**Background**
A specialist maker of cutting cells sells through dealers to workshops that trim and cut openings in formed sheet metal. These workshops need a floor-mounted six-axis robot arm with a laser cutting head. About 1,000 arms are to be made each year. It is a middle-priced product: cost counts at every choice, but customers expect years of shift work.

**Goals**
- Carry 5 kg, cutting head included, at a reach of 1.44 m to the wrist centre.
- Turn at 120°/s on the three main axes, and at 280°/s on the wrist axes.
- Swing through at least 300° about the base.
- Return to a taught point within 0.1 mm from any direction.
- Focus the beam to a spot of 0.1 mm or less, and let the operator watch the cutting point.
- Let a dealer's fitter change the wrist or any motor at the customer's site.

**Constraints**
- Arm and head weigh no more than 270 kg. The fixed foot, with its sockets, stays within 750 × 500 mm.
- Tool flange to ISO 9409-1-40-4-M6.
- The laser delivers 1 kW through a fibre with a 0.05 mm core and a half angle of 0.08 rad. Cutting gas comes at 10 bar.
- Controller, laser source and chiller stand in their own cabinets. The controller has six 230 V drives and a 24 V brake supply, and reads positions over RS-422.
- The arm must hold its pose when power fails, be releasable by hand, and know its position when power returns.
- A full-speed run into the end of travel on a main axis may cost a small replaceable part, not a casting.
- Indoor use at 5 to 40 °C, among sparks and metal dust.

---

**What the shoulder has to lift**

The worst pose has the lower arm 70° forward and the wrist level with the elbow. Reach is then 150 + 600·sin 70° + √(720² + 120²) = 1,444 mm. I estimate the upper arm with its 5 kg load at 38 kg. It hangs 0.564 m out, which makes 210 N m, and the lower arm adds about 47 N m.

Two tension springs run from the shoulder to the elbow axis. Each has a rate of 80,000 × 6⁴ / (8 × 36³ × 60) = 4.6 N/mm and is stretched 145 mm here. At a lever of 168 mm the pair gives back about 225 N m. Most of the motor's torque is then left for acceleration.

**Keeping the drive of axis 3 out of the elbow**

A drive at the elbow is the obvious choice for axis 3. But its 236 mm output wheel and 4.4 kg motor would ride on the lower arm. I put this drive at the shoulder, opposite that of axis 2, and link it to the elbow with a crank, a tie rod and a tail. Crank and tail are 170 mm long, and the rod is 600 mm between centres, like the lower arm. The forearm therefore keeps its slope when only motor 2 turns.

The price is rod force near the ends of travel, where the crank stands 67.5° from square: 820 / (0.170 × cos 67.5°) = 12.6 kN at peak torque. The rod's spherical roller bearings have a static rating of 44 kN.

**One gear train, used three times**

Bought precision reducers would have less play, but three large ones weigh on a middle-priced arm. I use the same three-stage spur train on axes 1 to 3: 116/17 × 70/17 × 90/21 = 120.4. A 3.8 N m motor gives 3.8 × 120.4 × 0.9 = 410 N m rated, and 820 N m at peak. Axis 2 needs about 260 N m without its springs, and axis 3 about 100 N m.

The last mesh carries 820 / 0.116 = 7.1 kN. Its pinion is case-hardened 16MnCr5; the large wheels are 42CrMo4 with induction-hardened teeth. Seven M8 screws of class 12.9 and a friction shim join each output wheel to arm or crank: 7 × 29 kN × 0.5 × 25 mm = 2,540 N m.

Hobbed and hardened teeth need play. The last mesh has 0.08 mm at a radius of 116 mm, and the three stages together give 3 arcmin. At full reach that is 1.3 mm when the load reverses. This is the largest compromise in the arm.

**A wrist without motors**

Two motors in the wrist would put 4.7 kg at 720 mm, or 33 N m more on the elbow. I hang them behind the elbow instead, where they balance a little of the forearm. Belts, two long shafts, spur gears and bevels give 37.1 to 1.

The bevel teeth set the limit: 22 N m rated on axis 5 and 4 N m on axis 6. Axis 6 can hold 5 kg with its centre of mass 80 mm off the axis. Axis 4 has its own motor on the elbow housing and 49.3 to 1, which gives 35 N m.

**Folding the beam so that a camera can look down it**

A camera beside the nozzle would see the cut at a slant. I fold the beam twice: a mirror turns it forward, and a beam splitter turns it down, with the camera straight above the cut. An f 60 collimator makes a beam of 2 × 60 × 0.08 = 9.6 mm, and an f 100 lens gives a spot of 0.05 × 100/60 = 0.083 mm.

The glass ring screws along the focus tube by 0.75 mm a turn, which sets the focus. Four set screws centre the nozzle. The tip sits in a ceramic holder, which breaks first in a crash.

**Wires across a turning base**

Twisting the harnesses in the hollow axis would put 340° into about 220 mm. Instead a bar under the dust cap leads them down to a drum that turns with the shoulder. Each bundle then lies on the floor plate in a loop that rolls between drum and wall.

One harness serves motors 1 to 3, and the other climbs through the lower arm to motors 4 to 6. Their motor wires lie in a closed sleeve against sparks. The fibre, in a conduit, and the hoses hang outside in a wide loop from head to elbow.

**What a thousand a year asks of the shapes**

- Base and turntable are sand cast in iron; shoulder frame, left gear cover, crank and tie rod in ductile iron.
- Lower arm, elbow housing and forearm are hollow, so they are sand cast in aluminium with cores.
- The other lids and the motor carrier open straight from a die, so they are gravity die cast with draft.
- The small wrist fork and tilt housing are investment cast.
- Sheet parts are laser cut, and the head's body and tubes are milled or turned from solid.

The right gear cover is aluminium on an iron case. Over 389 mm between dowels, 30 K of warmth adds 389 × 10.5×10⁻⁶ × 30 = 0.12 mm. It therefore has one round dowel hole, and one slot with 0.5 mm either way.

The left cover is located in the same way, but it also bears the overhung crank. It is of ductile iron like its case, so that both grow alike, and two hardened 10 mm dowels stand either side of its hub. Their holes are reamed through cover and case together, so these two stay a pair.

**Where the travel ends**

On axis 1 a hardened dowel meets a soft 20 mm pin at ±171.4°. With a flow stress of 350 N/mm² the pin bends at about 20³/6 × 350 / 28 = 17 kN. I estimate 91 J in the outstretched arm, which takes some 5 mm or more of bending; the arm is then lifted off the base, and the pin knocked out and renewed. Axes 2 and 3 land on replaceable buffers 2° past their working range.

**Building it and mending it**

The axis 1 train is closed between turntable and shoulder frame, then lowered on to the base. Lower arm and crank go in from the front, followed by the two side trains. The upper arm is built on a bench and hoisted on; tie rod, springs, harnesses and head follow.

Bearings are pressed on to the gear shafts before these enter their cases, so no pressing force passes through the rollers. The wrist comes off with four screws, after its two couplings are loosened through plugged holes. Pins and dots mark zero for resetting.

**Check against the brief**

- **5 kg load:** the drives have the torque on estimated masses. Years of shift work aren't shown: the life of gears, bearings, belts and moving cables must be worked out and tested, and one joint tested. The crank overhangs its two bearings, whose load centres are about 41 mm apart. At peak torque the left gear cover sees 12.6 × 120/41 = 37 kN, while its eleven screws hold at most 11 × 18 × 0.15 = 30 kN by friction. The two dowels beside its hub take the other 7 kN.
- **Reach:** met, 1,444 mm.
- **Speed:** to be confirmed by the motors' maker, as both rated speeds are estimates. With each axis moving alone, the wrist has room above its 280°/s: axis 4, its slowest, allows 3,000 × 6 / 49.3 = 365°/s. The main motors allow 2,500 × 6 / 120.4 = 125°/s for the 120°/s asked. Motor 3 also turns with axis 2, and motor 6 with axis 5, so combined moves can be slower.
- **Base swing:** met, 340°.
- **Return within 0.1 mm from any direction:** missed, with 1.3 mm on reversal. Approach from one side is to be tested. Closing the gap needs ground, preloaded gears on every axis, and a test of them: all axes together may lose 0.1/1,444 rad, or 0.24 arcmin, and precision reducers commonly lose up to 1 arcmin each. Will the buyer pay for these, or is a return from one side enough?
- **Spot:** to be tested. The focal lengths give 0.083 mm, and the blur of two simple lenses adds to it. The camera shows the cut along the beam: met.
- **Gas at 10 bar:** fittings are rated at 16 bar and the tip holder at 20; the joints are to be tested. The hose is bought for 16 bar at 40 °C, as polyurethane weakens with warmth.
- **Mass:** not shown yet. The target weight is 235 kg, and the pieces add up to an estimated 248 kg; that is close to the limit of 270 kg, so the first arm must be weighed. The iron in the left cover costs 6 kg of that.
- **Foot:** met, 654 × 450 mm over the power socket.
- **Tool flange:** met, with four M6 threads on a 40 mm circle, a 50 h8 register, a 25 H7 recess and a 6 H7 dowel hole.
- **Power failure:** position is met, with a battery that keeps the turn counts. Every motor has a brake. The main motors' brakes hold 4 N m, and need 260 / 120.4 = 2.2 N m: pose is met there. Those of the wrist motors have no rating yet, and must hold 35 / 49.3 = 0.7 N m. Release by hand is planned with a box that comes with each arm and is kept beside it; the power socket has its contacts, but the box isn't in the model yet. A button on the panel would need the controller's 24 V, which an outage takes away, and would free all six brakes at once; six buttons have no room there. The box has a guarded button for each brake, a 24 V battery, and a plug that takes the place of the controller's in the power socket. A brake draws 0.5 A, so 1.2 Ah last 1.2 / 0.5 = 2.4 hours; the battery is charged twice a year. The controller must be switched off and the arm propped first, since axis 3 alone drops with about 100 N m.
- **End of travel:** not met yet on axis 3, whose hub joint may open; to be tested on axes 1 and 2. On axis 3 a full-speed run may bring 24 kN into the rod. Friction alone would then let the left cover slip, by 24 × 120/41 − 30 = 40 kN. The two dowels beside its hub share this, and 20,000 / 78.5 = 255 N/mm² is little for hardened steel. The crank's hub joint sees 24 × 84.5 = 2,030 N m. With screws of class 8.8 it would open on one side, as their clamping force times the joint's core radius gives 126 × 10.3 = 1,300 N m. Those of class 12.9 would bear 7 × 29 × 10.3 = 2,090 N m if evenly spread. But a dowel takes the eighth place, and on its side the joint opens at 7 × 29 × (10.3 − 25/7) = 1,370 N m. The rod force must be measured, and the hub joint widened or the buffers softened.
- **Site repair:** met for wrist and motors. The arm must be propped or slung first, at elbow, forearm and head, since each motor takes its brake with it.
- **Temperature:** the slots allow for it; running warm is to be tested.
- **Sparks and dust:** missed at the hoses and coax cables between head and elbow, which are bare; to be tested elsewhere. They need a spark-proof sleeve, which stiffens their loop, so the wrist's full swing must be tried with it.
- **Price:** not costed; the parts must still be priced for 1,000 arms a year.

One limit remains outside these targets. Past 95° on axis 5 the head meets the forearm, so it can't turn right round there. The controller must bar that turn.

**Bare hoses, and a question of play**

The model that follows has neither the sleeve, the release box nor preloaded gears. Its release waits for the sleeve's trial, the measured rod force and the change at hub or buffers, and for the buyer's answer on play.

design.py (build123d, millimetres) builds the pieces and their assembly, and ends with product, the parts list, where each made piece names the folder of its shop programs. Its other words: bodies: what moves as one, the first standing still; joins: how the copies of a body hold; joints: a tree, each at 0 in the pose drawn; stops: copies that meet at the end of a range; loops: pins that close a linkage; couples: gears, screws, belts and cables; springs: their two ends; order: each copy with the way it comes from, and how far; show: about six seconds of the product at work; stands: false if it is held, hung or bolted down; mounted: what a wall, door or bench holds; yearly: how many are made in a year; spec: the ratings, loads, sizes and flows of such a product; drives: what moves each axis; tools: tool points with their payload; harnesses: wires and cables with their ends, holds and runs, cut to length; tolerances: datums, sizes and fits that matter, by piece. Part 1 of 5:

FILE: design.py
"""Six-axis parallel-bar robot, 5 kg at 1.44 m, with a fibre laser head.

The robot faces -y, and its left is +x. Axes 1 to 3 each have the same three-stage spur train.
Forearm and wrist are drawn along their own z, which points to the tool.
"""
import math
from collections import defaultdict
from contextlib import contextmanager
from functools import cache
from typing import NamedTuple

from build123d import *


def polar(radius, angle, centre=(0, 0)):
    return (centre[0] + radius * math.cos(math.radians(angle)), centre[1] + radius * math.sin(math.radians(angle)))


def bolt_circle(diameter, count, start=0, centre=(0, 0)):
    return [polar(diameter / 2, start + 360 * k / count, centre) for k in range(count)]


def corners(x, y, centre=(0, 0)):
    return [(centre[0] + i * x, centre[1] + j * y) for i, j in ((1, 1), (-1, 1), (-1, -1), (1, -1))]


def between(a, b, share):
    return tuple(p + (q - p) * share for p, q in zip(a, b))


def handed(spots, side):
    return [(side * u, v) for u, v in spots]


def stepped(start, *steps):
    """The (diameter, z) corners of a stepped shaft or bore, from each step's diameter and end."""
    points = []
    for diameter, end in steps:
        points += [(diameter, start), (diameter, end)]
        start = end
    return points


def top(z):
    return Plane.XY.offset(z)


def under(z):
    """A face that looks down; spots on it are given as flipped(...)."""
    return Plane((0, 0, z), (1, 0, 0), (0, 0, -1))


def flipped(spots):
    return [(x, -y) for x, y in spots]


def flank(side, x, y=0, z=0):
    """A face that looks left (side 1) or right (-1), x out from the middle."""
    return Plane((side * x, y, z), (0, side, 0), (side, 0, 0))


class Gear(NamedTuple):
    module: float
    teeth: int
    start: float
    end: float
    shift: float = 0
    least_play: float = 0.05

    @property
    def thinning(self):
        return max(BACKLASH * self.module, self.least_play) / 2

    @property
    def tip(self):
        return self.module * (self.teeth + 2 + 2 * self.shift)


class Round(NamedTuple):
    """A turned shape: (diameter, z) corners outside and inside, both with z rising, and its edge chamfer."""
    outside: list
    inside: list = []
    edge: float = 0.5


class Bore(NamedTuple):
    """Round cuts into a face. kind: hole, thread, dowel (reamed H7), slot (drawn out along the face's x), seat (bored H7), tight (bored M7) or room (flat-bottomed)."""
    kind: str
    face: Plane
    spots: list
    d: float
    depth: float
    cored: float = 0
    pitch: float = 0

    @property
    def size(self):
        return self.d - TIGHT * (self.kind == "tight")


class Key(NamedTuple):
    """A DIN 6885 A key on the +x side of a seat."""
    width: float
    length: float
    seat: float
    middle: float

    @property
    def floor(self):
        return self.seat / 2 - 0.6 * self.width

    @property
    def roof(self):
        return self.floor + self.width + 0.3


class Sheet(NamedTuple):
    """A plate that ends at x = 0 where a flange is bent up from it; outlines are corners or a face, holes (spots, diameter, tapped)."""
    thickness: float
    outline: list
    holes: list
    corner: float = 5
    angle: float = 0
    radius: float = 0
    flange: list = []
    flange_holes: list = []
    windows: list = []


class Motor(NamedTuple):
    frame: float
    length: float
    flange: float
    cap: float
    cap_length: float
    spigot: float
    circle: float
    screw: float
    shaft: float
    reach: float
    sockets: float


def centres(pinion, wheel):
    return pinion.module * (pinion.teeth + wheel.teeth) / 2


# ---------------------------------------------------------------- axes
SHOULDER_Y, SHOULDER_Z = -150, 475
LOWER_ARM, ELBOW_RISE, FOREARM, FLANGE_REACH = 600, 120, 720, 85
CRANK, CRANK_DROP = 170, 2.5  # crank and tail; they droop, so that the linkage swings equally far each way
OVERRUN = 2  # the buffers of axes 2, 3 and 4 are met so far past the controller's limits
RANGE = {1: (-170, 170), 2: (-70, 70), 3: (-65, 70), 4: (-150, 150), 5: (-115, 115), 6: (-300, 300)}
POSE = {1: 0, 2: -30, 3: 44, 4: -40, 5: 10, 6: 42}

# ---------------------------------------------------------------- common
MIDDLE = [(0, 0)]
DRAFT, LEAD_IN, PRESS, LIGHT, SLIP = 2, 0.5, 0.03, 0.015, 0.04
# The play of a spur mesh, in modules, and of a lapped bevel pair, in mm. The spur shafts run on bored centres; each case is measured,
# and its pinions are picked by tooth thickness. The shop grinds no teeth, so the play takes up the run-out of hobbed and hardened ones,
# and leaves axes 1 to 3 with 3 arcmin of lost motion where their load reverses
BACKLASH, BEVEL_BACKLASH = 0.04, 0.02
REAM_STOCK, REAM_TAIL = 0.2, 0.8
TIGHT, PILOT = 0.01, 0.12  # interference of a bearing ring (k5 on the shaft, M7 in the bore); play of a milled pilot
SNUG, SHRINK = 0.006, 0.08  # interference of a bearing ring on 8 mm or less; of a wheel that goes on warm
SHIM, GREASE_GAP = 0.5, 0.4  # shims are picked at assembly, from 0.2 to 0.8; play of a gap seal
END_FLOAT = 0.2  # of a gear shaft between two ball bearings, whose outer rings slide
CLOSE, SLOT = 0.02, 4.5  # play of a pilot that centres a gear; width of a slot for M4
RELIEF, LIPS = 3, {"30203": 34, "6001": 22, "6900": 17}  # depth and diameter of the room behind a gear shaft's bearing
STOP_BUFFER, ROLL_BUFFER = (30, 15, 8, 12), (12, 8, 4, 8)  # diameter, height, stud and its length
ZERO_PIN, ZERO_DOT = 6, 3  # at zero, a pin passes two holes on axes 2 and 3, and two dots face each other on the other axes
PITCH = {3: 0.5, 4: 0.7, 5: 0.8, 6: 1, 8: 1.25, 10: 1.5}
SCREW_HEAD = {3: (5.5, 2.5), 4: (7, 3), 5: (8.5, 4), 6: (10, 5), 8: (13, 6), 10: (16, 8)}  # ISO 4762: head, key
BALL_BEARINGS = {"608": (8, 22, 7), "625": (5, 16, 5), "698": (8, 19, 6), "6001": (12, 28, 8), "6201": (12, 32, 10), "6804": (20, 32, 7),
                 "6900": (10, 22, 6), "6901": (12, 24, 6), "6903": (17, 30, 7), "61816": (80, 100, 10), "61819": (95, 120, 13)}
TAPER_BEARINGS = {"32914": (70, 100, 20, 16), "32005": (25, 47, 15, 11.5), "30203": (17, 40, 13.25, 11)}  # bore, outside, width, cup
SPHERICAL_BEARINGS = {"BS2-2205": (25, 52, 23)}  # static 44 kN; the tie rod pulls 12.6 kN at peak torque
BEARINGS = BALL_BEARINGS | TAPER_BEARINGS | SPHERICAL_BEARINGS
SLEW_BORE, SLEW_D, SLEW_WIDTH, SLEW_ROLLERS = 115, 240, 28, 178  # crossed roller bearing of axis 1
SLEW_INNER, SLEW_OUTER = bolt_circle(139, 12), bolt_circle(217, 12)
CLIP_WALL, CLIP_TAB, CLIP_REACH = 2.3, 1.8, 7.5

# ---------------------------------------------------------------- motors, each with brake and resolver
MAIN_MOTOR = Motor(92, 152, 10, 108, 42, 80, 100, 6, 16, 35, 92)
WRIST_MOTOR = Motor(70, 145, 7, 76, 36, 50, 75, 5, 8, 43, 25)
SOCKET_GAP, SOCKET_HEIGHT, SOCKET_D = 22, 10, 12
MOTOR_SOCKETS = {"m": SOCKET_GAP / 2, "r": -SOCKET_GAP / 2}  # for motor and brake, and for the resolver
# Motors 4 to 6 have moulded angle plugs to IEC 61076-2; those of 5 and 6 pass over the elbow's tail and point toward their clip
PLUG_THREAD, PLUG_BEND, PLUG_TAIL, PLUG_LEAN = 7, 22, 32, 22
MOTOR_SPIGOT, MOTOR_SEAT, MOTOR_FLAT = 3, 5, 3.5  # an O-ring of 2.5 under the spigot is squeezed 20%
MOTOR_SETTING = 0.4  # motors 1 to 4 slide so far either way in their recesses, to set the first mesh

# ---------------------------------------------------------------- main gear train, 120.4 to 1; z runs out from the robot's middle
OUTPUT_GEAR, SECOND_PINION = Gear(2, 116, 112, 134), Gear(2, 17, 111, 135)
SECOND_GEAR, FIRST_PINION = Gear(1.5, 70, 135, 149), Gear(1.5, 17, 134, 151)
FIRST_GEAR, MOTOR_PINION = Gear(1, 90, 151, 162), Gear(1, 21, -35, -22)
TRAIN_ANGLES = (-75, -48, 50)
TRAIN_BEARINGS = ("30203", "6001")  # of the second and the first shaft
SECOND_AT = polar(centres(SECOND_PINION, OUTPUT_GEAR), TRAIN_ANGLES[0])
FIRST_AT = polar(centres(FIRST_PINION, SECOND_GEAR), TRAIN_ANGLES[1], SECOND_AT)
TRAIN_SHAFTS = [SECOND_AT, FIRST_AT]
MOTOR_AT = polar(centres(MOTOR_PINION, FIRST_GEAR), TRAIN_ANGLES[2], FIRST_AT)
MOTOR_SCREWS = bolt_circle(MAIN_MOTOR.circle, 4, TRAIN_ANGLES[2] + 45, MOTOR_AT)
CASE_R, LOBE_AT, LOBE_R, MOTOR_LOBE_R, RIM = 145, (72, -150), 100, 62, 22
HUB_FACE, CASE_BACK, CASE_FLOOR, BOSS_TOP, HUB_BOSS, SPLIT, HUB_CORE = 80, 90, 98, 109, 111, 155, 82
COVER_BOSS, COVER_FLANGE, COVER_ROOF, COVER_TOP, MOTOR_FACE, COVER_HUB = 165, 167, 172, 180, 185, 203
INNER_RINGS, OUTER_RINGS = 110, 164  # where the bearings meet the shoulders of the two intermediate shafts
RIM_LINE = CASE_R - RIM / 2
RIM_SCREWS = [polar(RIM_LINE, a) for a in (12, 54, 96, 138, 180, 221)] + [polar(LOBE_R - RIM / 2, a, LOBE_AT) for a in (221, 270, 320)]
RIM_SCREWS += [between(RIM_SCREWS[5], RIM_SCREWS[6], 0.5), between(polar(MOTOR_LOBE_R - RIM / 2, 12, MOTOR_AT), RIM_SCREWS[0], 0.4)]
RIM_DOWELS = [polar(RIM_LINE, 117), polar(LOBE_R - RIM / 2, 295, LOBE_AT)]
# The left cover bears the overhung crank: when axis 3 runs into its buffer, 40 kN are left over from the friction of the cover's screws.
# Two hardened dowels, either side of the hub, share them; their holes are reamed through cover and case together
LOAD_DOWELS = bolt_circle(2 * RIM_LINE, 2, 30)
DOWEL_TRAVEL = 0.5  # a lid locates on one dowel; its slot for the other gives this room either way, for scatter and warmth
RIM_JACKS = [polar(RIM_LINE, 75), between(RIM_SCREWS[5], RIM_SCREWS[6], 0.75)]  # threads that force a lid off
OIL_PLUGS = [(0, 102), (30, -190)]
SHAFT_END, INNER_CUP, OUTER_CUP, HUB_SCREW_SEAT = 78, 94, 173, 142
HUB_SEAL, HUB_TRACK = 83, 68  # the seal's shoulder, which leaves the bearing's cage 4 free; its track, which the inner ring passes clear
HUB_CAP, HUB_CAP_SEAT = (65, 8), 174  # a cap in the wheel's nose keeps the oil out of its bore and screw holes
WHEEL_NOSE, WHEEL_SHOULDER = HUB_CAP_SEAT + HUB_CAP[1], INNER_CUP + TAPER_BEARINGS["32914"][2]
HUB_SCREWS, HUB_SPIGOT = bolt_circle(50, 8)[1:], 34
HUB_DOWEL = bolt_circle(50, 8)[:1]
FRICTION_SHIM = 0.2  # friction 0.5 under seven screws of class 12.9, 29 kN each: the hub slips at 2540 N m
WHEEL_END = SHAFT_END + FRICTION_SHIM
WHEEL_WEB = [(80, WHEEL_SHOULDER), (81, 116), (86, 118), (194, 118), (200, 116), (202, 112)], [(202, 134), (200, 130), (194, 128), (92, 128), (86, 131), (80, 153)]
# Each seal track of the two large wheels begins with the cone that DIN 3760 asks for
OUTPUT_WHEEL = Round(stepped(75, (HUB_SPIGOT - SLIP, WHEEL_END)) + [(64, WHEEL_END)] + stepped(82, (HUB_TRACK, 91)) + stepped(93, (70 + TIGHT, 110.5))
                     + stepped(112, (69.6, WHEEL_SHOULDER)) + WHEEL_WEB[0] + stepped(112, (OUTPUT_GEAR.tip, 134)) + WHEEL_WEB[1]
                     + stepped(153, (70 + TIGHT, OUTER_CUP)) + stepped(HUB_CAP_SEAT, (69.5, WHEEL_NOSE)),
                     stepped(75, (25, HUB_CAP_SEAT), (HUB_CAP[0], WHEEL_NOSE)))
FIXED_WEB = [(202, 134), (198, 125), (192, 122), (96, 122), (91, 125), (89, 134)]
FIXED_WHEEL = Round(stepped(74, (SLEW_BORE - CLOSE / 2, 80)) + [(153, 80)] + stepped(90, (160, 112), (OUTPUT_GEAR.tip, 134)) + FIXED_WEB + stepped(134, (80, 174)) + [(75.5, 180)],
                    stepped(74, (66, 180)), 1)
FIXED_SCREW_SEAT = 121
SECOND_SHAFT = Round(stepped(98, (17 + TIGHT, INNER_RINGS), (23, 111), (SECOND_PINION.tip, 135), (22 + PRESS, 160), (21.5, OUTER_RINGS), (17 + TIGHT, 176)))
SECOND_WHEEL = Round(stepped(135, (SECOND_GEAR.tip, 149), (35, 160)), stepped(135, (22, 160)))
FIRST_SHAFT = Round(stepped(102, (12 + TIGHT, INNER_RINGS), (16, 134), (FIRST_PINION.tip, 151), (16 + PRESS, OUTER_RINGS), (12 + TIGHT, 172)))
FIRST_WHEEL = Round(stepped(151, (FIRST_GEAR.tip, 162)), stepped(151, (16, 162)))
SECOND_KEY, FIRST_KEY = Key(6, 20, 22, 148), Key(5, 10, 16, 157)

# ---------------------------------------------------------------- base, 620 x 450
BASE_PLAN = [(0, 10, 215), (165, 205, 60), (120, 328, 40), (-120, 328, 40), (-165, 205, 60)]  # x, y, radius
HOOD_PLAN = [(122, 130, 50), (112, 324, 40), (-112, 324, 40), (-122, 130, 50)]
BASE_WALL, SKIRT_TOP, HOOD_TOP, COLLAR_R, COLLAR_TOP, BASE_BACK = 10, 85, 138, 157, 149, 370
BASE_CEILING, TROUGH, SLEW_Z, FOOT = 114, 126, 132, 34
FLOOR_BOLTS = [(190, 205), (-190, 205), (0, -225)]  # three M16
# The last stop of axis 1: a hardened dowel in the turntable meets a soft pin in the base, 28 above its socket. The pin bends at 17 kN,
# takes the 91 J of the outstretched arm in 6 to 9 mm, and is then knocked out and renewed
STOP_PIN_R, STOP_D, STOP_SOCKET, STOP_DOWEL = 133, 20, (78, 118), (40, 30)  # floor and mouth of the socket; the dowel's length and depth
STOP_PIN, STOP_BOSS = Round(stepped(STOP_SOCKET[0], (STOP_D + PRESS, 150)), edge=1), 70
BASE_CLIPS, BASE_CLIP_Z, EARTH_BOSS = [(28, 190), (-28, 190)], 62, (110, 265)
PANEL_Z, PANEL_OPENING = 64, (220, 88)
PANEL_SCREWS = corners(118, 51) + [(0, 52), (0, -52)]
POWER_AT, SIGNAL_AT, BOARD_AT, BATTERY_CLIP = (-56, 14), (-80, -27), (52, 0), (-24, -12)
POWER_SCREWS = corners(41.5, 16, POWER_AT)  # heavy-duty housing, size 10B
BOARD_SIZE, BOARD_HOLES, STANDOFF = (100, 72, 1.6), corners(45, 31), 12
BOARD_SCREWS = [(x + BOARD_AT[0], y + BOARD_AT[1]) for x, y in BOARD_HOLES]
CONNECTOR_PLATE = Sheet(5, corners(126, 60), [(PANEL_SCREWS, 5.5, False), (POWER_SCREWS, 4, True), ([SIGNAL_AT], 16.2, False), (BOARD_SCREWS, 3.4, False),
                                              ([BATTERY_CLIP], 5, True)], windows=[corners(30.3, 17.8, POWER_AT)])

# ---------------------------------------------------------------- turntable and shoulder frame
SLEW_TURN, SLEW_LIFT = 115, 80  # where the train of axis 1 lies: its motor stands beside the way of the tie rod
SLEW_BOSS, SLEW_MOTOR = COVER_BOSS + SLEW_LIFT, MOTOR_FACE + SLEW_LIFT
TABLE_R, TABLE_UNDER, FRAME_Z, FRAME_ROOF, DECK = 155, 152, 190, 248, 258
LEG_IN, LEG_OUT = 68, 140
LEG_SIDE = [(-140, FRAME_Z), (-20, FRAME_Z), (-20, 345), (-205, 345), (-178, 305)]
ANCHOR_Y, ANCHOR_Z, LUG_IN, LUG_OUT, SPRING_X = -160, 644, 135, 153, 112
EYE_SCREW_GAP = 34
LIFTING_EYE = Sheet(6, [(0, 28), (-32, 28), (-32, -28), (0, -28)], [([(-20, EYE_SCREW_GAP / 2), (-20, -EYE_SCREW_GAP / 2)], 9, False)], 9,
                    25, 8, [(0, -28), (30, -36), (54, -24), (54, 24), (30, 36), (0, 28)], [([(27, 0)], 34, False)])
DECK_PLUG, BRACKET_X, BRACKET_BEND, BRACKET_SCREWS = (-5, 95), -46, 10, [(-72, 70), (-72, 94)]
TIE_EAR, DECK_HOLES = (100, 55, 272), [polar(RIM_LINE, 33), polar(LOBE_R - RIM / 2, 245, LOBE_AT)]  # they also hold the casting on the mill
BRACKET_CLIPS = {"arm": (-38, 338, 125), "shoulder": (52, 332, 35)}  # y, z and slope of each bundle
TRUNK, BRANCH = 14, 12  # the sleeved bundles of three motors and of two
CLIP_OFFSET = TRUNK / 2 + CLIP_REACH
GROMMETS, DUST_CAP_SCREWS = [(0, 16), (0, -16)], bolt_circle(110, 4, 45)
# The harnesses don't twist on axis 1. A bar under the dust cap leads them down to a drum, which turns with the shoulder; from there each
# lies on the floor plate in a loop of its own, which rolls between the drum and the wall of the base
GUIDE_X, GUIDE_SECTION, GUIDE_TIES = 22, (10, 30), 150
GUIDE_SCREWS = [(GUIDE_X, 9), (GUIDE_X, -9)]
DRUM_D, DRUM_WEB, DRUM_TOP, DRUM_CLIP = 100, 35, 43, (35, 24, 22)  # a clip's angle from the rear, height and slope
CABLE_DRUM = Round(stepped(11, (DRUM_D, DRUM_TOP)), stepped(11, (80, DRUM_WEB)), 1.5)
FLOOR_PLATE_TOP, FLOOR_PLATE_BACK, FLOOR_PLATE_SCREWS = 8, 145, [(0, -199), (125, 58), (-125, 58)]
RIB_FOOT, WALL_CLIPS = 28, [(175, 82), (-175, 82)]
DUST_CAP = Sheet(5, corners(50, 50), [(GROMMETS, 25, False), (DUST_CAP_SCREWS, 4.5, False), (GUIDE_SCREWS, 5.5, False)], 20)  # it shuts the bore of axis 1
REAR_STOP, REAR_STOP_R, REAR_STOP_X = -45, 128, 56  # where the rear buffer of axis 2 stands, from the level
HORN_TIP, HORN_TOP, HORN_PIN = 50, 145, 57

# ---------------------------------------------------------------- lower arm; z runs from axis 2 to the elbow
ARM_HALF, ARM_WALL, ARM_HEAD_R, ARM_HEAD_IN, ARM_HEAD_HALF, ARM_SLOT = 46, 7, 33, 19, 50, 28
ELBOW_CUP, ELBOW_CONE = 27.5, 42.5  # from the middle: backs of the taper bearing's rings
ARM_FRONT, ARM_BACK, ARM_KNEE = (-76, -80), 16, 485
FOOT_R, FOOT_HALF, FOOT_GAP, FOOT_FRONT = 108, 70, 40, -126
BUFFER, BUFFER_AT, BUFFER_FACE = (62, 50, 30), (-31, 2), -128
BUFFER_CORE, BUFFER_DOWELS = (52, 32, 25), [(17, 0), (-17, 0)]  # the steel block in it, which takes the blow
ARM_CLIPS = {"low": (-28, -50, 128), "high": (-6, -2, 512)}  # x of the bundle, y of the boss, z
CARRIER_SCREWS, CARRIER_SEAT, CARRIER_CAP, SUPPORT_BEARING = bolt_circle(126, 8), 92.5, (16, 4), 58
BEARING_CARRIER = Round(stepped(57, (80 + TIGHT, 68), (86, 72), (144, HUB_FACE)), stepped(57, (72, HUB_FACE)))
CRANK_IN, CRANK_OUT, CRANK_HUB_R, CRANK_EYE_R = 13, 39, 40, 26.5
ROD_D, ROD_EYE_R, ROD_HALF, ROD_FLAT, ROD_X = 24, 33, 16, 10, -6
ROD_RING, ROD_BOSS, PIN_D, PIN_SEAT, PIN_SCREW = (-18, 5), 11, 25, 36, 54  # from the middle: the bearing's faces, the boss, the screw's head
PIN_HEAD = 31.5  # head and spacer bear on the inner ring alone
ROD_GROOVE = (55, ROD_RING[1] - ROD_X, ROD_RING[1] - ROD_X + 2.15)  # to DIN 472
ROD_PIN = Round(stepped(ROD_RING[0] - 4, (PIN_HEAD, ROD_RING[0]), (PIN_D + TIGHT, ROD_RING[1] - 0.5)) + stepped(ROD_RING[1], (PIN_D - SLIP, ROD_BOSS + PIN_SEAT - 1)))
ROD_SPACER = Round(stepped(ROD_RING[1], (PIN_HEAD, ROD_BOSS)), stepped(ROD_RING[1], (PIN_D, ROD_BOSS)), 0.3)
# The buffers of axis 3 stand on the lower arm's back: the crank lands on the lower one, the tail on the upper
PIN_AT_STOP = polar(CRANK, RANGE[3][1] + OVERRUN - CRANK_DROP)
LINK_STOP_SEAT = PIN_AT_STOP[0] - CRANK_EYE_R - STOP_BUFFER[1]
LINK_STOPS = [(27, PIN_AT_STOP[1]), (27, LOWER_ARM - PIN_AT_STOP[1])]

# ---------------------------------------------------------------- balancing springs
SPRING_D, SPRING_WIRE, SPRING_COILS, SPRING_FREE = 42, 6, 60, 446
LOOP_R, LOOP_WRAP, LOOP_NECK, EYE_BEARING = (SPRING_D - SPRING_WIRE) / 2, 230, 22, BALL_BEARINGS["608"][2]
# The spring's loop lies on a thimble, between its flange and a keeper under the screw's head
SPRING_EYE = Round(stepped(-7, (40, -3.2), (29.9, 3.5)), stepped(-7, (19, -3.5), (22 - TIGHT, 3.5)), 0.3)
KEEPER = 3  # a washer of 2 on a shim of 1
SPRING_SPACER = Round(stepped(SPRING_X + 3.5, (12, 120), (22, LUG_IN)), stepped(SPRING_X + 3.5, (8.2, LUG_IN)))

# ---------------------------------------------------------------- elbow and axis 4, 49.3 to 1; y is up
ROLL_GEAR, ROLL_PINION = Gear(1, 150, 20, 35), Gear(1, 17, 19, 36)
IDLER_GEAR, ROLL_MOTOR_PINION = Gear(0.8, 95, 36, 46), Gear(0.8, 17, 35.5, 48)
ROLL_ANGLES = (148, 215)
IDLER_AT = polar(centres(ROLL_PINION, ROLL_GEAR), ROLL_ANGLES[0])
ROLL_MOTOR_AT = polar(centres(ROLL_MOTOR_PINION, IDLER_GEAR), ROLL_ANGLES[1], IDLER_AT)
ROLL_MOTOR_TURN, ROLL_MOTOR_FACE = 260, 74
ROLL_MOTOR_SCREWS = bolt_circle(WRIST_MOTOR.circle, 4, ROLL_MOTOR_TURN + 45, ROLL_MOTOR_AT)
ELBOW_PLAN = [(0, 0, 108), (*IDLER_AT, 59), (*ROLL_MOTOR_AT, 50)]
ELBOW_ROOM = [(0, 0, 79), (*IDLER_AT, 43), (*ROLL_MOTOR_AT, 24)]
ELBOW_POCKETS = [[(*polar(84, a + turn), 14) for turn in (-7, 7)] for a in (22.5, 67.5, 112.5)]  # between the screws
ELBOW_SPLIT, ELBOW_ROOF, ELBOW_BULGE, ELBOW_NOSE, ELBOW_LIP, ELBOW_BACK, ELBOW_BELLY = 14, 49, 64, 170, 177, -9, -84
ELBOW_SCREWS = [polar(95, a) for a in (-45, 0, 45, 90, 225)] + [polar(51, 135, IDLER_AT), polar(39, 205, ROLL_MOTOR_AT)]
ELBOW_DOWELS, ELBOW_PLUG = [polar(95, -22), polar(39, 170, ROLL_MOTOR_AT)], (-108, 12)
IDLER_RINGS = (8, 48)  # where its two bearings begin
ROLL_STOP_R, ROLL_STOP_Z, ROLL_LUG = 74, -12, 8  # a lug on the motor carrier, and its half width
ROLL_STOP_RIDGE = 86  # the lug on the elbow cover reaches so far out between its buffers, and covers their threads
EAR_IN, EAR_OUT, EAR_R, EAR_PIN = 52, 80, 48, (22, 31)
# Over each cheek of the lower arm the belly rises in a ramp, which leaves the crank's buffer its stroke
RAMP_SLOPE, RAMP_IN, RAMP_OUT = 6, ARM_SLOT - 4, ARM_HALF + 4
TAIL_OUT, TAIL_PIN = 87, polar(CRANK, -90 - CRANK_DROP)
# The tail has a leg on each ear, and a deck between them that clears the motors above, and lower arm and tie rod below
TAIL_DECK, TAIL_DECK_ROWS = [(16, -72), (3, -72), (-10, -100), (-8, -114), (1, -131), (16, -131)], [(-72, -12), (-26, 0), (62, 0)]  # section; x and rise
TAIL_NECK, NECK_IN, TAIL_LEG, TAIL_FILLET = [(16, -84), (-1, -84), (-21, -124), (-21, -166), (16, -166)], 14, (-13, -114, 20), 8
EAR_SCREWS, STAY_SCREWS = bolt_circle(44, 4, 45), [(10, -42), (-10, -42)]
SHAFT_END_PIN = Round(stepped(ELBOW_CUP, (25, ELBOW_CONE + SHIM), (32 - SLIP, EAR_OUT), (58, 84), (22, 102), (12, SPRING_X - 3.5)))
CABLE_STAY = Sheet(5, [(23, -33), (-23, -33), (-17, -215), (17, -215)], [(STAY_SCREWS, 5.5, False), ([(-2, -144), (-2, -203)], 5, True)])
TUBE_SCREWS, TUBE_END_SCREWS, TUBE_FLANGE, TUBE_SPIGOT, TUBE_BORE = bolt_circle(112, 8, 22.5), bolt_circle(68, 6), 186, 76, 56
TUBE_DOWEL = [(0, 56)]
# Both seal tracks begin with a cone, and a fitting sleeve leads the lips over the steps and the key seat; the front bearing passes its track clear
TUBULAR_SHAFT = Round(stepped(-8.8, (80 + TIGHT, 1)) + [(83.2, 1)] + stepped(4.5, (85, 18)) + stepped(19, (85 + SHRINK, 35), (88, 134))
                      + stepped(138, (90, 156), (95 + TIGHT, ELBOW_NOSE), (101, ELBOW_LIP + 2), (126, TUBE_FLANGE), (TUBE_SPIGOT - SLIP, 190)), stepped(-8.8, (TUBE_BORE, 190)))
ROLL_WHEEL = Round(stepped(20, (ROLL_GEAR.tip, 35)), stepped(20, (85, 35)))
IDLER_SHAFT = Round(stepped(8, (10 + TIGHT, 14), (13, 19), (ROLL_PINION.tip, 36), (12 + PRESS, 48), (10 + TIGHT, 54)), edge=0.3)
IDLER_WHEEL = Round(stepped(36, (IDLER_GEAR.tip, 46)), stepped(36, (12, 46)))
ROLL_HUB, ROLL_HUB_SCREW = 18, 63  # the neck before the hub lets the hob run out
ROLL_MOTOR_GEAR = Round(stepped(35.5, (ROLL_MOTOR_PINION.tip, 48), (11, 59), (ROLL_HUB, 67)), stepped(35.5, (WRIST_MOTOR.shaft - LIGHT, 67)), 0.3)
ROLL_KEY, IDLER_KEY = Key(6, 14, 85, 27), Key(4, 10, 12, 42)

# ---------------------------------------------------------------- forearm and the belt drive of axes 5 and 6
FOREARM_ROWS = [(200, 120, 120, 57), (300, 114, 112, 52), (480, 104, 93, 37), (650, 98, 76, 19)]  # z, width, height, corner
FOREARM_WALL, FOREARM_END, SERVICE_HOLE = 6, 650, 580
INPUT_PINION, WRIST_GEAR = Gear(0.8, 14, -57, -47, 0.3, 0.03), Gear(0.8, 52, -56, -48, -0.3, 0.03)
BEVEL_X, SHAFT_X = 26, 6
SHAFT_Y = math.sqrt(centres(INPUT_PINION, WRIST_GEAR) ** 2 - (BEVEL_X - SHAFT_X) ** 2)
SHAFT_SPOTS, BEVEL_SPOTS = [(SHAFT_X, SHAFT_Y), (-SHAFT_X, -SHAFT_Y)], [(BEVEL_X, 0), (-BEVEL_X, 0)]
SHAFT_R, PACK_TURN = math.hypot(SHAFT_X, SHAFT_Y), math.degrees(math.atan2(SHAFT_X, -SHAFT_Y))
BELT_PITCH, BELT_TEETH, SMALL_PULLEY, LARGE_PULLEY, BELT_CENTRES, BELT_PLANES = 3, 72, 16, 40, 65, (-47, -63.5)  # HTD 216-3M-9
BELT_SETTING = 2  # each motor slides so far either way on the slots in its flange, to take its belt and to tension it
PACK_MOTORS, PACK_SHAFTS = [(0, BELT_CENTRES - SHAFT_R), (0, SHAFT_R - BELT_CENTRES)], [(0, -SHAFT_R), (0, SHAFT_R)]
PACK_SIZE, PACK_CORNER, PACK_FRONT, PACK_FLOOR, PACK_BACK = (96, 166), 28, -20, -30, -78
PACK_SCREWS, PACK_DRAFT = corners(41, 32), 1.2
BELT_WINDOW, BELT_COVER_SCREWS = (48, -32), [(33, 0), (-33, 0)]  # width and top of the way in to belts and pulleys
BELT_COVER = Sheet(2, corners(40, 24.5), [(BELT_COVER_SCREWS, 4.5, False)])
PLATE_BEND_X, PACK_CLIP = 52, 130
MOTOR_PLATE = Sheet(6, [(0, 14), (-4, 14), (-4, 68), (-18, 83), (-86, 83), (-100, 68), (-100, -68), (-86, -83), (-18, -83), (-4, -68), (-4, -14), (0, -14)],
                    [([(x - PLATE_BEND_X, y) for x, y in PACK_SCREWS], 4.5, False), ([(-PLATE_BEND_X, y) for _, y in PACK_MOTORS], WRIST_MOTOR.spigot + 2 * BELT_SETTING, False),
                     ([spot for _, y in PACK_MOTORS for spot in bolt_circle(WRIST_MOTOR.circle, 4, 45, (-PLATE_BEND_X, y))], 5, True)], 2,
                    90, 8, [(0, -14), (PACK_CLIP + 10, -14), (PACK_CLIP + 10, 14), (0, 14)], [([(PACK_CLIP, 6)], 5, True)])
PACK_END, REAR_COVER_DEPTH, REAR_COVER_WALL, LID_SCREWS = PACK_BACK - MOTOR_PLATE.thickness - WRIST_MOTOR.length, 40, 4, [(24, 0), (-24, 0)]
REAR_COVER_PLAN = [(0, 0, 80), (25, 74, 20), (-25, 74, 20), (0, 0, 80), (-25, -74, 20), (25, -74, 20)]
REAR_COVER_SCREWS = [(x, y) for _, y in PACK_MOTORS for x, _ in LID_SCREWS]
# The couplings lie under the service holes, so that the wrist comes off while shafts, belts and motors stay.
DRIVE_SHAFT, SHAFT_FLAT, SET_SCREW_Z = Round(stepped(-77, (10, SERVICE_HOLE - 1)), edge=0), (4.5, 44), 10
PULLEY_CLAMP = (4, 9)  # the head of the screw that draws a large pulley's slit hub shut

# ---------------------------------------------------------------- wrist, 37.1 to 1 with the belt; z = 0 on axis 5
WRIST_BACK, FORK_BACK, FORK_R, FORK_IN, FORK_OUT, WRIST_HALF, FORK_APEX = -70, -58, 39, 25, 46, 52, -24
TILT_HALF, TILT_R, TILT_HEAD, TILT_END, NOSE_FLATS, FRONT_BEARING = 24, 19, 58, 71.5, 44, 52
FORK_WALL, MITRE_BACK, BEVEL_SHOULDER = 28, 16.5, 31.5
FORK_FLOOR, WRIST_SCREW_SEAT = -45, -46
RING_FLOAT = 0.5  # an input pinion's front bearing locates it; the rear one has this room either way
WRIST_SCREWS, WRIST_DOWELS, CAP_SCREWS = corners(14.5, 31), [(37, 28), (-37, -28)], bolt_circle(70, 6)
BEVEL_SET, MITRE_SET = (1, 15, 60, 8), (1.5, 18, 18, 6)  # module, teeth, teeth, face; stock sets, since the shop cuts no bevels
INPUT_SHAFT = Round(stepped(SERVICE_HOLE - FOREARM, (8 + SNUG, FORK_BACK - RING_FLOAT), (9.5, -57), (INPUT_PINION.tip, -47), (7.5, FORK_FLOOR), (5 + SNUG, -40)), edge=0.3)
WRIST_WHEEL = Round(stepped(FORK_BACK, (16, -56), (WRIST_GEAR.tip, -48)), stepped(FORK_BACK, (10, -48)), 0.3)
WRIST_CAP = Round(stepped(41.5, (63 - SLIP, FORK_OUT)) + [(78, FORK_OUT), (78, 50.5), (72, WRIST_HALF)], stepped(41.5, (24 - TIGHT, 47 + SHIM), (19, 48 + SHIM)))
# A bevel wheel slides on to its pilot over the shim that sets its backlash, and is screwed from outside: six screws hold 40 N m by friction,
# and two dowels bear the peak torque at 100 MPa; two threads take a puller
BEVEL_PILOT, BEVEL_FLANGE, BEVEL_SCREW_SEAT, BEVEL_BACK = 14, 36, 35, 39
BEVEL_SCREWS, BEVEL_DOWELS, BEVEL_PULLER = [polar(14, a) for a in (0, 45, 135, 180, 225, 315)], bolt_circle(28, 2, 90), bolt_circle(36, 2, 74)
WHEEL_STUB = [(BEVEL_FLANGE, BEVEL_SHOULDER), (BEVEL_PILOT - CLOSE, 41), (12 + TIGHT, 47)]
TRUNNION = Round(stepped(21, (19 - SLIP, TILT_HALF), *WHEEL_STUB), stepped(21, (15, 23)), 0.3)
# The cross shaft runs right through the tilt housing, with a bearing in each wall.
CROSS_SHAFT = Round(stepped(-21, (8, -15), (9.8, 8), (10 + LIGHT, MITRE_BACK + SHIM), (17 + TIGHT, TILT_HALF), (20, FORK_IN), *WHEEL_STUB), edge=0.3)
NOSE_RING = Round(stepped(FRONT_BEARING + 7, (31.5, 65), (36, 70), (33.6, TILT_END + SHIM), (48, 75)), stepped(FRONT_BEARING + 7, (28, 71), (30 - TIGHT, 75)), 0.3)
BEARING_SPACER = Round(stepped(29, (24, FRONT_BEARING)), stepped(29, (20.1, FRONT_BEARING)), 0.3)
# Tool flange to ISO 9409-1-40-4-M6: 50 h8 register, 25 H7 recess, 6 H7 dowel hole
TOOL_FLANGE = Round(stepped(7.5, (10 + LIGHT, MITRE_BACK + SHIM), (20 + TIGHT, FRONT_BEARING + 7), (22, 76), (50, FLANGE_REACH)), stepped(80, (25, FLANGE_REACH)), 0.3)
FLANGE_SCREWS, FLANGE_DOWEL, CIRCLIP_GROOVE = bolt_circle(40, 4, 45), [(0, 20)], (19, 20.7, 22)  # groove to DIN 471
WRIST_KEY, MITRE_KEY = Key(3, 8, 10, -53), Key(3, 8, 10, 12.3)

# ---------------------------------------------------------------- laser head; the beam comes down z, runs along -y and leaves downward
HEAD_HALF, HEAD_TOP, HEAD_BOTTOM, HEAD_FRONT, LENS_Y, MIRROR_FACE = 35, 42, -42, -122, -90, 34
HEAD_STEP, HEAD_DECK, HEAD_CHAMFER = -56, 32, 8
HEAD_SLOPE, HEAD_MOUNT, BRACKET = 22, (38, 52), 12
# The head lies in the bracket's corner on a dowel, and is screwed to it from the side
BRACKET_CHEEK, HEAD_DOWEL = (45, 45), [(34, 29)]  # the cheek's outer face and height
HEAD_SCREWS = corners(7, 9, HEAD_DOWEL[0])
BRACKET_PLAN = [(0, 0, 28), (2 - BRACKET_CHEEK[0], -21, 2), (2 - BRACKET_CHEEK[0], -46, 2), (28, -41, 7), (28, -26, 7)]
FRONT_DOWEL = [(-29, 0)]  # it clocks the beam splitter
MIRROR_SCREWS, FRONT_SCREWS, BEAM = bolt_circle(44, 4, 45), bolt_circle(70, 4, 45), 22
# No glass in the beam is glued: an O-ring presses the mirror on to a shoulder in the body, and the splitter against two washers; threaded rings hold the rest
MIRROR, SPLITTER, CUSHION, SPLITTER_SCREWS = (30, 4), (36, 3), 1.7, bolt_circle(42, 2, 90)
LENS, FINE_PITCH, RING_THREAD, LENS_RING, GLASS_NUT = 25, 0.75, (1, 4), (27, 22.5), (32, 26)  # thread and bore of the two sizes of ring
MIRROR_HOLDER = Round(stepped(1, (34 - SLIP, MIRROR_FACE), (54, MIRROR_FACE + 4)), stepped(1, (MIRROR[0] + 0.1, MIRROR[1] + 0.3), (28, MIRROR[1] + CUSHION)), 0.3)
FRONT_CAP = Round(stepped(-20, (44 - SLIP, 32), (92, 44)), edge=1.5)
# The fibre (1 kW, core 0.05, 0.08 rad) ends in the collimating lens's focus. The beam is 9.6 across, and its way passes 0.15 rad: under 1 W stays in the head
COLLIMATING, FOCUSING, SILICA = (60, 5), (100, 4.5), 1.45  # focal length and thickness of each lens; refractive index
COLLIMATOR_LENS, COLLIMATOR_END, FOCUS_LENS, GLASS_Z, GLASS, NOZZLE_END, TIP_LENGTH = 89.5, 155, -41, -104.5, 5, -131, 4
COLLIMATOR_THREAD, FOCUS_THREAD = (81, 88), (-32, -39)
COLLIMATOR = Round(stepped(22, (36, 29), (33.6, HEAD_DECK), (44, 134), (42, 138), (46, COLLIMATOR_END)),
                   stepped(22, (28, COLLIMATOR_THREAD[0]), (LENS_RING[0], COLLIMATOR_THREAD[1]), (LENS + 0.1, COLLIMATOR_LENS), (BEAM, COLLIMATOR_END)), 0.3)
CAMERA_LENS, CAMERA_FILTER = 37, 100  # the sensor lies in the lens's focus
CAMERA_TUBE = Round(stepped(32, (24, 39), (22, HEAD_TOP), (27, 88), (36, 96), (23.5, 98), (25.4, 102)),  # C-mount, 1"-32
                    stepped(32, (18.1, CAMERA_LENS), (16, CAMERA_FILTER), (18.1, 102)))
# The focus is set by screwing the glass ring, with the nozzle, along the tube in whole turns, and locking it: as drawn the beam's waist lies
# 2.5 under the tip, and three turns either way give 0.2 to 4.7
RING_TOP, RING_FLOOR, NOZZLE_TOP, RING_END, SETTING_D, SETTING_THREAD = -85, -96.5, -108.5, -114, 40, (-92.5, -77)
FOCUS_TUBE = Round(stepped(SETTING_THREAD[0], (SETTING_D, SETTING_THREAD[1]), (38.8, -75), (42, HEAD_BOTTOM), (33.6, -39), (36, FOCUS_THREAD[0])),
                   stepped(SETTING_THREAD[0], (BEAM, FOCUS_LENS), (LENS + 0.1, FOCUS_THREAD[1]), (LENS_RING[0], FOCUS_THREAD[0])), 0.3)
LOCK_RING = Round(stepped(RING_TOP, (60, RING_TOP + 5)), stepped(RING_TOP, (SETTING_D, RING_TOP + 5)))
GAS_SEAL, GLASS_THREAD_END = 1.5, -101  # the O-rings of 2 under the cover glass and on the nozzle are squeezed 25%
GLASS_RING = Round(stepped(RING_END, (56, RING_TOP)),
                   stepped(RING_END, (48, NOZZLE_TOP), (BEAM, GLASS_Z - GAS_SEAL), (28, GLASS_Z), (30.2, GLASS_THREAD_END), (GLASS_NUT[0], RING_FLOOR), (SETTING_D, RING_TOP)), 0.2)

# Four set screws centre the nozzle on the beam, by 1 each way; three screws in wide holes then clamp it
NOZZLE_SCREWS, NOZZLE_SEAT, CENTRING_Z = bolt_circle(36, 3), -127, -111.2
# The tip sits in a ceramic holder, which breaks first in a crash. The laser's height control holds the stand-off by the tip's capacitance
# to the sheet, read through a sprung probe beside the gas port
INSULATOR_D, TIP_FACE, TIP_SLEEVE, PROBE_TURN = 14, -133, 8, 34
INSULATOR = Round(stepped(TIP_FACE, (20, NOZZLE_END), (INSULATOR_D, -124)), stepped(TIP_FACE, (TIP_SLEEVE, -124)), 0.3)
TIP_SEAT = Round(stepped(TIP_FACE, (TIP_SLEEVE, -118)), stepped(TIP_FACE, (6, -125), (4, -118)), 0.2)
NOZZLE = Round([(38, NOZZLE_END)] + stepped(NOZZLE_SEAT, (46, NOZZLE_TOP)),
               stepped(NOZZLE_END, (INSULATOR_D - 1, -125)) + stepped(-123.4, (BEAM, NOZZLE_TOP - GAS_SEAL), (28, NOZZLE_TOP)), 0.3)
GAS_PORT_Z, GAS_PORT_TURN, PORT_FACE = -120, -70, 22  # behind the nozzle
HOSE_CLIP, HOSE_STAY_FOOT = (32, 0), 15
HOSE_STAY = Sheet(5, [(0, 10), (-25, 10), (-25, -10), (0, -10)], [([(-HOSE_STAY_FOOT, 0)], 8.4, False)], 4, 90, 5, [(0, -10), (39, -10), (39, 10), (0, 10)], [([HOSE_CLIP], 5, True)])


# ================================================================ shapes that many pieces use
def hull(*circles, inset=0):
    """The outline stretched round circles (x, y, radius), listed anticlockwise."""
    circles = [(x, y, r - inset) for x, y, r in circles]
    normals = [math.degrees(math.atan2(b[1] - a[1], b[0] - a[0]) - math.acos((a[2] - b[2]) / math.dist(a[:2], b[:2])))
               for a, b in zip(circles, circles[1:] + circles[:1])]
    edges = []
    for k, (a, b) in enumerate(zip(circles, circles[1:] + circles[:1])):
        sweep_angle = (normals[k] - normals[k - 1]) % 360
        edges.append(Edge.make_three_point_arc(*(polar(a[2], normals[k - 1] + sweep_angle * t, a) for t in (0, 0.5, 1))))
        edges.append(Edge.make_line(polar(a[2], normals[k], a), polar(b[2], normals[k], b)))
    return Face(Wire(edges))


def disc(radius, at=(0, 0)):
    return Face(Wire.make_circle(radius, Plane((*at, 0))))


def rounded(points, radius=0):
    """A polygon, its corners rounded."""
    if sum(a[0] * b[1] - a[1] * b[0] for a, b in zip(points, points[1:] + points[:1])) < 0:
        points = points[::-1]
    face = Face(Wire.make_polygon(points))
    return face.fillet_2d(radius, face.vertices()) if radius else face


def drafted(outline, start, end, draft=DRAFT, edge=0, on=Plane.XY):
    """An outline raised from start to end with draft; edge rounds its far rim."""
    with BuildPart() as boss:
        extrude(outline, amount=abs(end - start), dir=(0, 0, 1), taper=draft)
        if edge:
            fillet(boss.faces().sort_by(Axis.Z)[-1].edges(), edge)
    solid = boss.solid() if end > start else boss.solid().mirror(Plane.XY)
    return on.location * Pos(0, 0, start) * solid


def slab(outline, start, end, edge=0, on=Plane.XY):
    """An outline raised without draft; edge rounds both rims."""
    with BuildPart() as block:
        extrude(outline, amount=abs(end - start), dir=(0, 0, 1))
        if edge:
            ends = block.faces().sort_by(Axis.Z)
            fillet(ends[0].edges() + ends[-1].edges(), edge)
    return on.location * Pos(0, 0, min(start, end)) * block.solid()


def half_section(shape):
    """The (radius, z) corners of a turned shape, with its square edges chamfered."""
    low, high = shape.outside[0][1], shape.outside[-1][1]
    inside = shape.inside[::-1] or [(0, high), (0, low)]
    if inside[0][1] < high:
        inside = [(0, high), (0, inside[0][1])] + inside
    if inside[-1][1] > low:
        inside = inside + [(0, inside[-1][1]), (0, low)]
    ring, points = [(d / 2, z) for d, z in shape.outside + inside], []
    for before, here, after in zip(ring[-1:] + ring, ring, ring[1:] + ring[:1]):
        back, on = math.dist(before, here), math.dist(here, after)
        turn = ((here[0] - before[0]) * (after[1] - here[1]) - (here[1] - before[1]) * (after[0] - here[0])) / (back * on)
        size = min(shape.edge, 0.4 * back, 0.4 * on)
        points += [between(here, before, size / back), between(here, after, size / on)] if turn > 0.999 and here[0] and size > 0.15 else [here]
    return points


def spun(points):
    with BuildPart() as body:
        revolve(Plane.XZ * rounded(points), Axis.Z)
    return body.part


def turned(shape):
    return spun(half_section(shape))


def cutters(bores):
    """The rooms of bores; threads and dowel holes have their run-out below, seats their lead-in."""
    rooms = []
    for bore in bores:
        r, pitch = bore.size / 2, bore.pitch or PITCH.get(bore.d)
        points = [(r, 0), (r, -bore.depth)]
        if bore.kind == "thread":
            points += [(r - pitch / 2, -bore.depth), (r - pitch / 2, -bore.depth - 2 * pitch)]
        if bore.kind in ("dowel", "slot"):
            points += [(r - REAM_STOCK / 2, -bore.depth), (r - REAM_STOCK / 2, -bore.depth - REAM_TAIL)]
        if bore.kind in ("seat", "tight"):
            points[:1] = [(r + LEAD_IN, 0), (r, -LEAD_IN)]
        room = spun([(0, 0), *points, (0, points[-1][1])])
        if bore.kind == "slot":
            room += slab(dowel_slot(bore.d), -bore.depth, 0)
        rooms += [bore.face.location * Pos(*spot) * room for spot in bore.spots]
    return rooms


def tooth_angle(module, teeth, shift, radius, play):
    """Half the angle that an involute tooth of 20 degrees fills at a radius."""
    pressure = math.radians(20)
    here = math.acos(min(1, module * teeth / 2 * math.cos(pressure) / radius))
    thickness = module * (math.pi / 2 + 2 * shift * math.tan(pressure)) - play
    return math.degrees(thickness / (module * teeth) + math.tan(pressure) - pressure - math.tan(here) + here)


@cache
def tooth_gaps(gear):
    """What the hob takes from a blank."""
    root, tip = gear.tip / 2 - 2.25 * gear.module, gear.tip / 2 + 0.05 * gear.module
    foot = max(root, gear.module * gear.teeth / 2 * math.cos(math.radians(20)))
    side = [(r, tooth_angle(gear.module, gear.teeth, gear.shift, r, gear.thinning)) for r in (foot, (foot + tip) / 2, tip)]
    step, edges = 360 / gear.teeth, []
    for k in range(gear.teeth):
        for way in (-1, 1):
            edges.append(Edge.make_three_point_arc(*(polar(r, k * step + way * a) for r, a in side)))
            if foot > root:
                edges.append(Edge.make_line(*(polar(r, k * step + way * side[0][1]) for r in (root, foot))))
        edges.append(Edge.make_line(*(polar(tip, k * step + way * side[2][1]) for way in (-1, 1))))
        edges.append(Edge.make_line(polar(root, k * step + side[0][1]), polar(root, (k + 1) * step - side[0][1])))
    return slab(Face(Wire.make_circle(tip + 1), [Wire(edges)]), gear.start, gear.end)


def key_seat(key):
    return slab(hull((0, -(key.length - key.width) / 2, key.width / 2), (0, (key.length - key.width) / 2, key.width / 2)),
                key.floor, key.floor + key.width, on=flank(1, 0, 0, key.middle))


def keyway(key):
    return slab(rounded(corners(key.roof / 2, key.width / 2, (key.roof / 2, 0))), key.middle - 30, key.middle + 30)


def make_turned(shape, bores=()):
    with BuildPart() as piece:
        with BuildSketch(Plane.XZ):
            Polygon(*half_section(shape), align=None)
        revolve(axis=Axis.Z)
        if bores:
            add(cutters(bores), mode=Mode.SUBTRACT)
    return piece.part


def make_shaft(shape, gear=None, keys=()):
    with BuildPart() as shaft:
        add(turned(shape))
        if gear:
            add(tooth_gaps(gear), mode=Mode.SUBTRACT)
        for key in keys:
            add(key_seat(key), mode=Mode.SUBTRACT)
    return shaft.part


def make_wheel(shape, gear, key=None, bores=()):
    with BuildPart() as wheel:
        add(make_turned(shape, bores))
        if key:
            add(keyway(key), mode=Mode.SUBTRACT)
        add(tooth_gaps(gear), mode=Mode.SUBTRACT)
    return wheel.part


def machined(casting, bores):
    with BuildPart() as piece:
        add(casting)
        add(cutters(bores), mode=Mode.SUBTRACT)
    return piece.part


def zero_dot(face):
    return Bore("hole", face, MIDDLE, ZERO_DOT, 1)


def slot_round(line, width=SLOT):
    return Face(Wire([line]).offset_2d(width / 2))


def dowel_slot(dowel):
    return hull(*((way * DOWEL_TRAVEL, 0, (dowel + SLIP) / 2) for way in (-1, 1)))


def lid_dowels(face, spots, d=8, depth=9):
    """In a piece that slides on to two dowels: a reamed hole for the second, and for the first a slot that points to it."""
    slot, hole = (face.from_local_coords(spot) for spot in spots)
    return [Bore("dowel", face, spots[1:], d, depth), Bore("slot", Plane(slot, hole - slot, face.z_dir), MIDDLE, d, depth)]


def shaft_seat(number, face, spots, proud, shimmed):
    """The seat of a gear shaft's bearing, which stands proud of the face, and the room behind it."""
    outside, width = BEARINGS[number][1:3]
    depth = width - proud + SHIM * shimmed + END_FLOAT / 2 * (number in BALL_BEARINGS)
    return [Bore("seat", face, spots, outside, depth), Bore("room", face, spots, LIPS[number], depth + RELIEF)]


def train_bores(face, spots, proud=1, shimmed=False):
    return [bore for number, spot in zip(TRAIN_BEARINGS, spots) for bore in shaft_seat(number, face, [spot], proud, shimmed)]


def sheet_outline(sheet, points):
    if isinstance(points, Face):
        return points
    face = rounded(points)
    return face.fillet_2d(sheet.corner, [v for v in face.vertices() if not sheet.angle or abs(v.X) > 0.01])


def fold(sheet):
    """Where the flange of a bent plate lies."""
    rise = sheet.thickness + sheet.radius
    return Pos(0, 0, rise) * Rot(0, -sheet.angle, 0) * Pos(0, 0, -rise)


def make_sheet(sheet):
    legs = [(Plane.XY, sheet.outline, sheet.holes)] + [(Plane(fold(sheet)), sheet.flange, sheet.flange_holes)] * bool(sheet.angle)
    with BuildPart() as plate:
        for plane, outline, holes in legs:
            with BuildSketch(plane):
                add(sheet_outline(sheet, outline))
                for spots, diameter, _ in holes:
                    with Locations(*spots):
                        Circle(diameter / 2, mode=Mode.SUBTRACT)
                for window in sheet.windows:
                    add(rounded(window, 2), mode=Mode.SUBTRACT)
            extrude(amount=sheet.thickness)
        if sheet.angle:
            low, high = sheet.flange[0][1], sheet.flange[-1][1]
            with BuildSketch(Plane.YZ):
                with Locations((low, 0)):
                    Rectangle(high - low, sheet.thickness, align=Align.MIN)
            revolve(axis=Axis((0, 0, sheet.thickness + sheet.radius), (0, -1, 0)), revolution_arc=sheet.angle)
    return plate.part


# ================================================================ base and axis 1
PANEL_FACE = Plane((0, BASE_BACK, PANEL_Z), (-1, 0, 0), (0, 1, 0))
SLEW_TRAIN = Pos(0, 0, SLEW_LIFT) * Rot(0, 0, SLEW_TURN)


def in_plan(spots):
    """Spots of the gear train, as they lie round axis 1."""
    return [tuple((SLEW_TRAIN * Pos(*spot)).position)[:2] for spot in spots]


BASE_BORES = [
    Bore("hole", top(SLEW_Z), in_plan(SLEW_INNER), 9, 20),
    Bore("room", under(BASE_CEILING - 1), flipped(in_plan(SLEW_INNER)), 16, 2),
    Bore("hole", top(FOOT), FLOOR_BOLTS, 18.5, FOOT),
    Bore("seat", under(0), flipped(FLOOR_BOLTS[:2]), 25, 12),  # locating sleeves
    Bore("room", top(FOOT + 2), FLOOR_BOLTS, 32, 4),
    Bore("thread", under(BASE_CLIP_Z), flipped(BASE_CLIPS + [EARTH_BOSS]), 5, 11),
    Bore("thread", under(RIB_FOOT), flipped(WALL_CLIPS), 5, 11),
    Bore("thread", PANEL_FACE, PANEL_SCREWS, 5, 11),
    zero_dot(flank(-1, COLLAR_R + 0.2, 0, COLLAR_TOP - 6))]
FLOOR_PLATE_BORES = [Bore("room", under(0), flipped(FLOOR_PLATE_SCREWS[:1]), 22, FLOOR_PLATE_TOP), Bore("thread", under(FLOOR_PLATE_TOP), flipped(FLOOR_PLATE_SCREWS), 4, 10)]
STOP_BORES = [Bore("room", top(TROUGH + 3), [(0, STOP_PIN_R)], 25, TROUGH + 3 - STOP_SOCKET[1]),
              Bore("seat", top(STOP_SOCKET[1]), [(0, STOP_PIN_R)], STOP_D, STOP_SOCKET[1] - STOP_SOCKET[0]),
              Bore("hole", under(STOP_BOSS), [(0, -STOP_PIN_R)], 10, STOP_SOCKET[0] - STOP_BOSS + 2)]


@cache
def base_casting():
    pockets = [hull((x, y, 38), (x * 1.4, y, 52)) for x, y in FLOOR_BOLTS[:2]]
    with BuildPart() as room:
        add(drafted(hull(*BASE_PLAN, inset=BASE_WALL + 2), -1, SKIRT_TOP - BASE_WALL, 3, 8))
        add(drafted(hull(*HOOD_PLAN, inset=BASE_WALL + 2), 40, HOOD_TOP - BASE_WALL, 6, 12))
        add(spun([(0, 60), (185, 60), (185, 72), (147, 98), (140, BASE_CEILING), (0, BASE_CEILING)]))
        add(slab(disc(COLLAR_R), BASE_CEILING, HOOD_TOP), mode=Mode.SUBTRACT)
        add([slab(pocket, -2, HOOD_TOP) for pocket in pockets], mode=Mode.SUBTRACT)
        add([drafted(disc(11, spot), HOOD_TOP, BASE_CLIP_Z) for spot in BASE_CLIPS + [EARTH_BOSS]], mode=Mode.SUBTRACT)
        add(drafted(hull((0, STOP_PIN_R, 24), (55, STOP_PIN_R, 7), (0, STOP_PIN_R, 24), (-55, STOP_PIN_R, 7)), TROUGH, STOP_BOSS, edge=3), mode=Mode.SUBTRACT)
        add([Rot(0, 0, a) * drafted(rounded(corners(70, 6, (160, 0)), 5), TROUGH, RIB_FOOT + 1, 1) for a in (25, 155, 210, 270, 330)], mode=Mode.SUBTRACT)  # ribs
        for spots, end in ((WALL_CLIPS, RIB_FOOT), (FLOOR_PLATE_SCREWS[1:], FLOOR_PLATE_TOP)):
            add([drafted(disc(11, spot), TROUGH, end, 1.5) for spot in spots], mode=Mode.SUBTRACT)
    with BuildPart() as base:
        add(drafted(hull(*BASE_PLAN), 0, SKIRT_TOP, 3, 12))
        add(drafted(hull(*HOOD_PLAN), 40, HOOD_TOP, 6, 22))
        add(spun([(0, 80), (196, 80), (164, 104), (COLLAR_R + 1, 112), (COLLAR_R, COLLAR_TOP - 2), (COLLAR_R - 2, COLLAR_TOP), (0, COLLAR_TOP)]))
        add(drafted(hull((*FLOOR_BOLTS[2], 25), (0, -120, 95)), 0, FOOT, 3, 4))  # front foot
        add([drafted(hull((x, y, 28), (x * 1.4, y, 42)), HOOD_TOP + 2, FOOT, 2, 5) for x, y in FLOOR_BOLTS[:2]], mode=Mode.SUBTRACT)
        add(room.part, mode=Mode.SUBTRACT)
        add(slab(rounded(corners(127, 62, (0, -1)), 6), -22, 0, on=PANEL_FACE))
        add(slab(rounded(corners(PANEL_OPENING[0] / 2, PANEL_OPENING[1] / 2), 8), -40, 1, on=PANEL_FACE), mode=Mode.SUBTRACT)
        spigot = (SLEW_BORE - SLIP) / 2
        add(spun([(0, 100), (48, 100), (48, BASE_CEILING - 1), (42, BASE_CEILING + 6), (42, SLEW_Z + 6), (spigot, SLEW_Z + 6), (spigot, SLEW_Z), (82, SLEW_Z),
                  (86, TROUGH), (143, TROUGH), (146, TROUGH + 3), (148, COLLAR_TOP + 1), (0, COLLAR_TOP + 1)]), mode=Mode.SUBTRACT)
    return base.part


def make_base():
    return machined(base_casting(), BASE_BORES + FLOOR_PLATE_BORES + STOP_BORES)


def floor_plate_plan():
    with BuildSketch() as plan:
        add(hull(*BASE_PLAN, inset=BASE_WALL + 6))
        split(bisect_by=Plane.XZ.offset(-FLOOR_PLATE_BACK))
        fillet(plan.vertices().group_by(Axis.Y)[-1], 8)
        add(hull((*FLOOR_PLATE_SCREWS[0], 7), (0, 0, 7)))
    return plan.face()


FLOOR_PLATE = Sheet(2, floor_plate_plan(), [(FLOOR_PLATE_SCREWS, 4.5, False)])
GUIDE_PLAN = corners(GUIDE_SECTION[0] / 2, GUIDE_SECTION[1] / 2, (GUIDE_X, 0))
GUIDE_BORES = [Bore("thread", face, GUIDE_SCREWS, 5, 13) for face in (top(SLEW_MOTOR), under(DRUM_TOP))]
DRUM_CLIPS = [Rot(0, 0, 90 - side * DRUM_CLIP[0]) * flank(1, DRUM_D / 2, 0, DRUM_CLIP[1] + CLIP_OFFSET).location * Rot(0, 0, 90 + side * DRUM_CLIP[2]) for side in (1, -1)]
DRUM_BORES = [Bore("hole", top(DRUM_TOP), GUIDE_SCREWS, 5.5, 10), *(Bore("thread", Plane(seat), MIDDLE, 5, 8) for seat in DRUM_CLIPS)]


def make_floor_plate():
    return make_sheet(FLOOR_PLATE)


def make_guide_bar():
    return machined(slab(rounded(GUIDE_PLAN), DRUM_TOP, SLEW_MOTOR), GUIDE_BORES)


def make_cable_drum():
    return make_turned(CABLE_DRUM, DRUM_BORES)


def make_stop_pin():
    return make_turned(STOP_PIN)
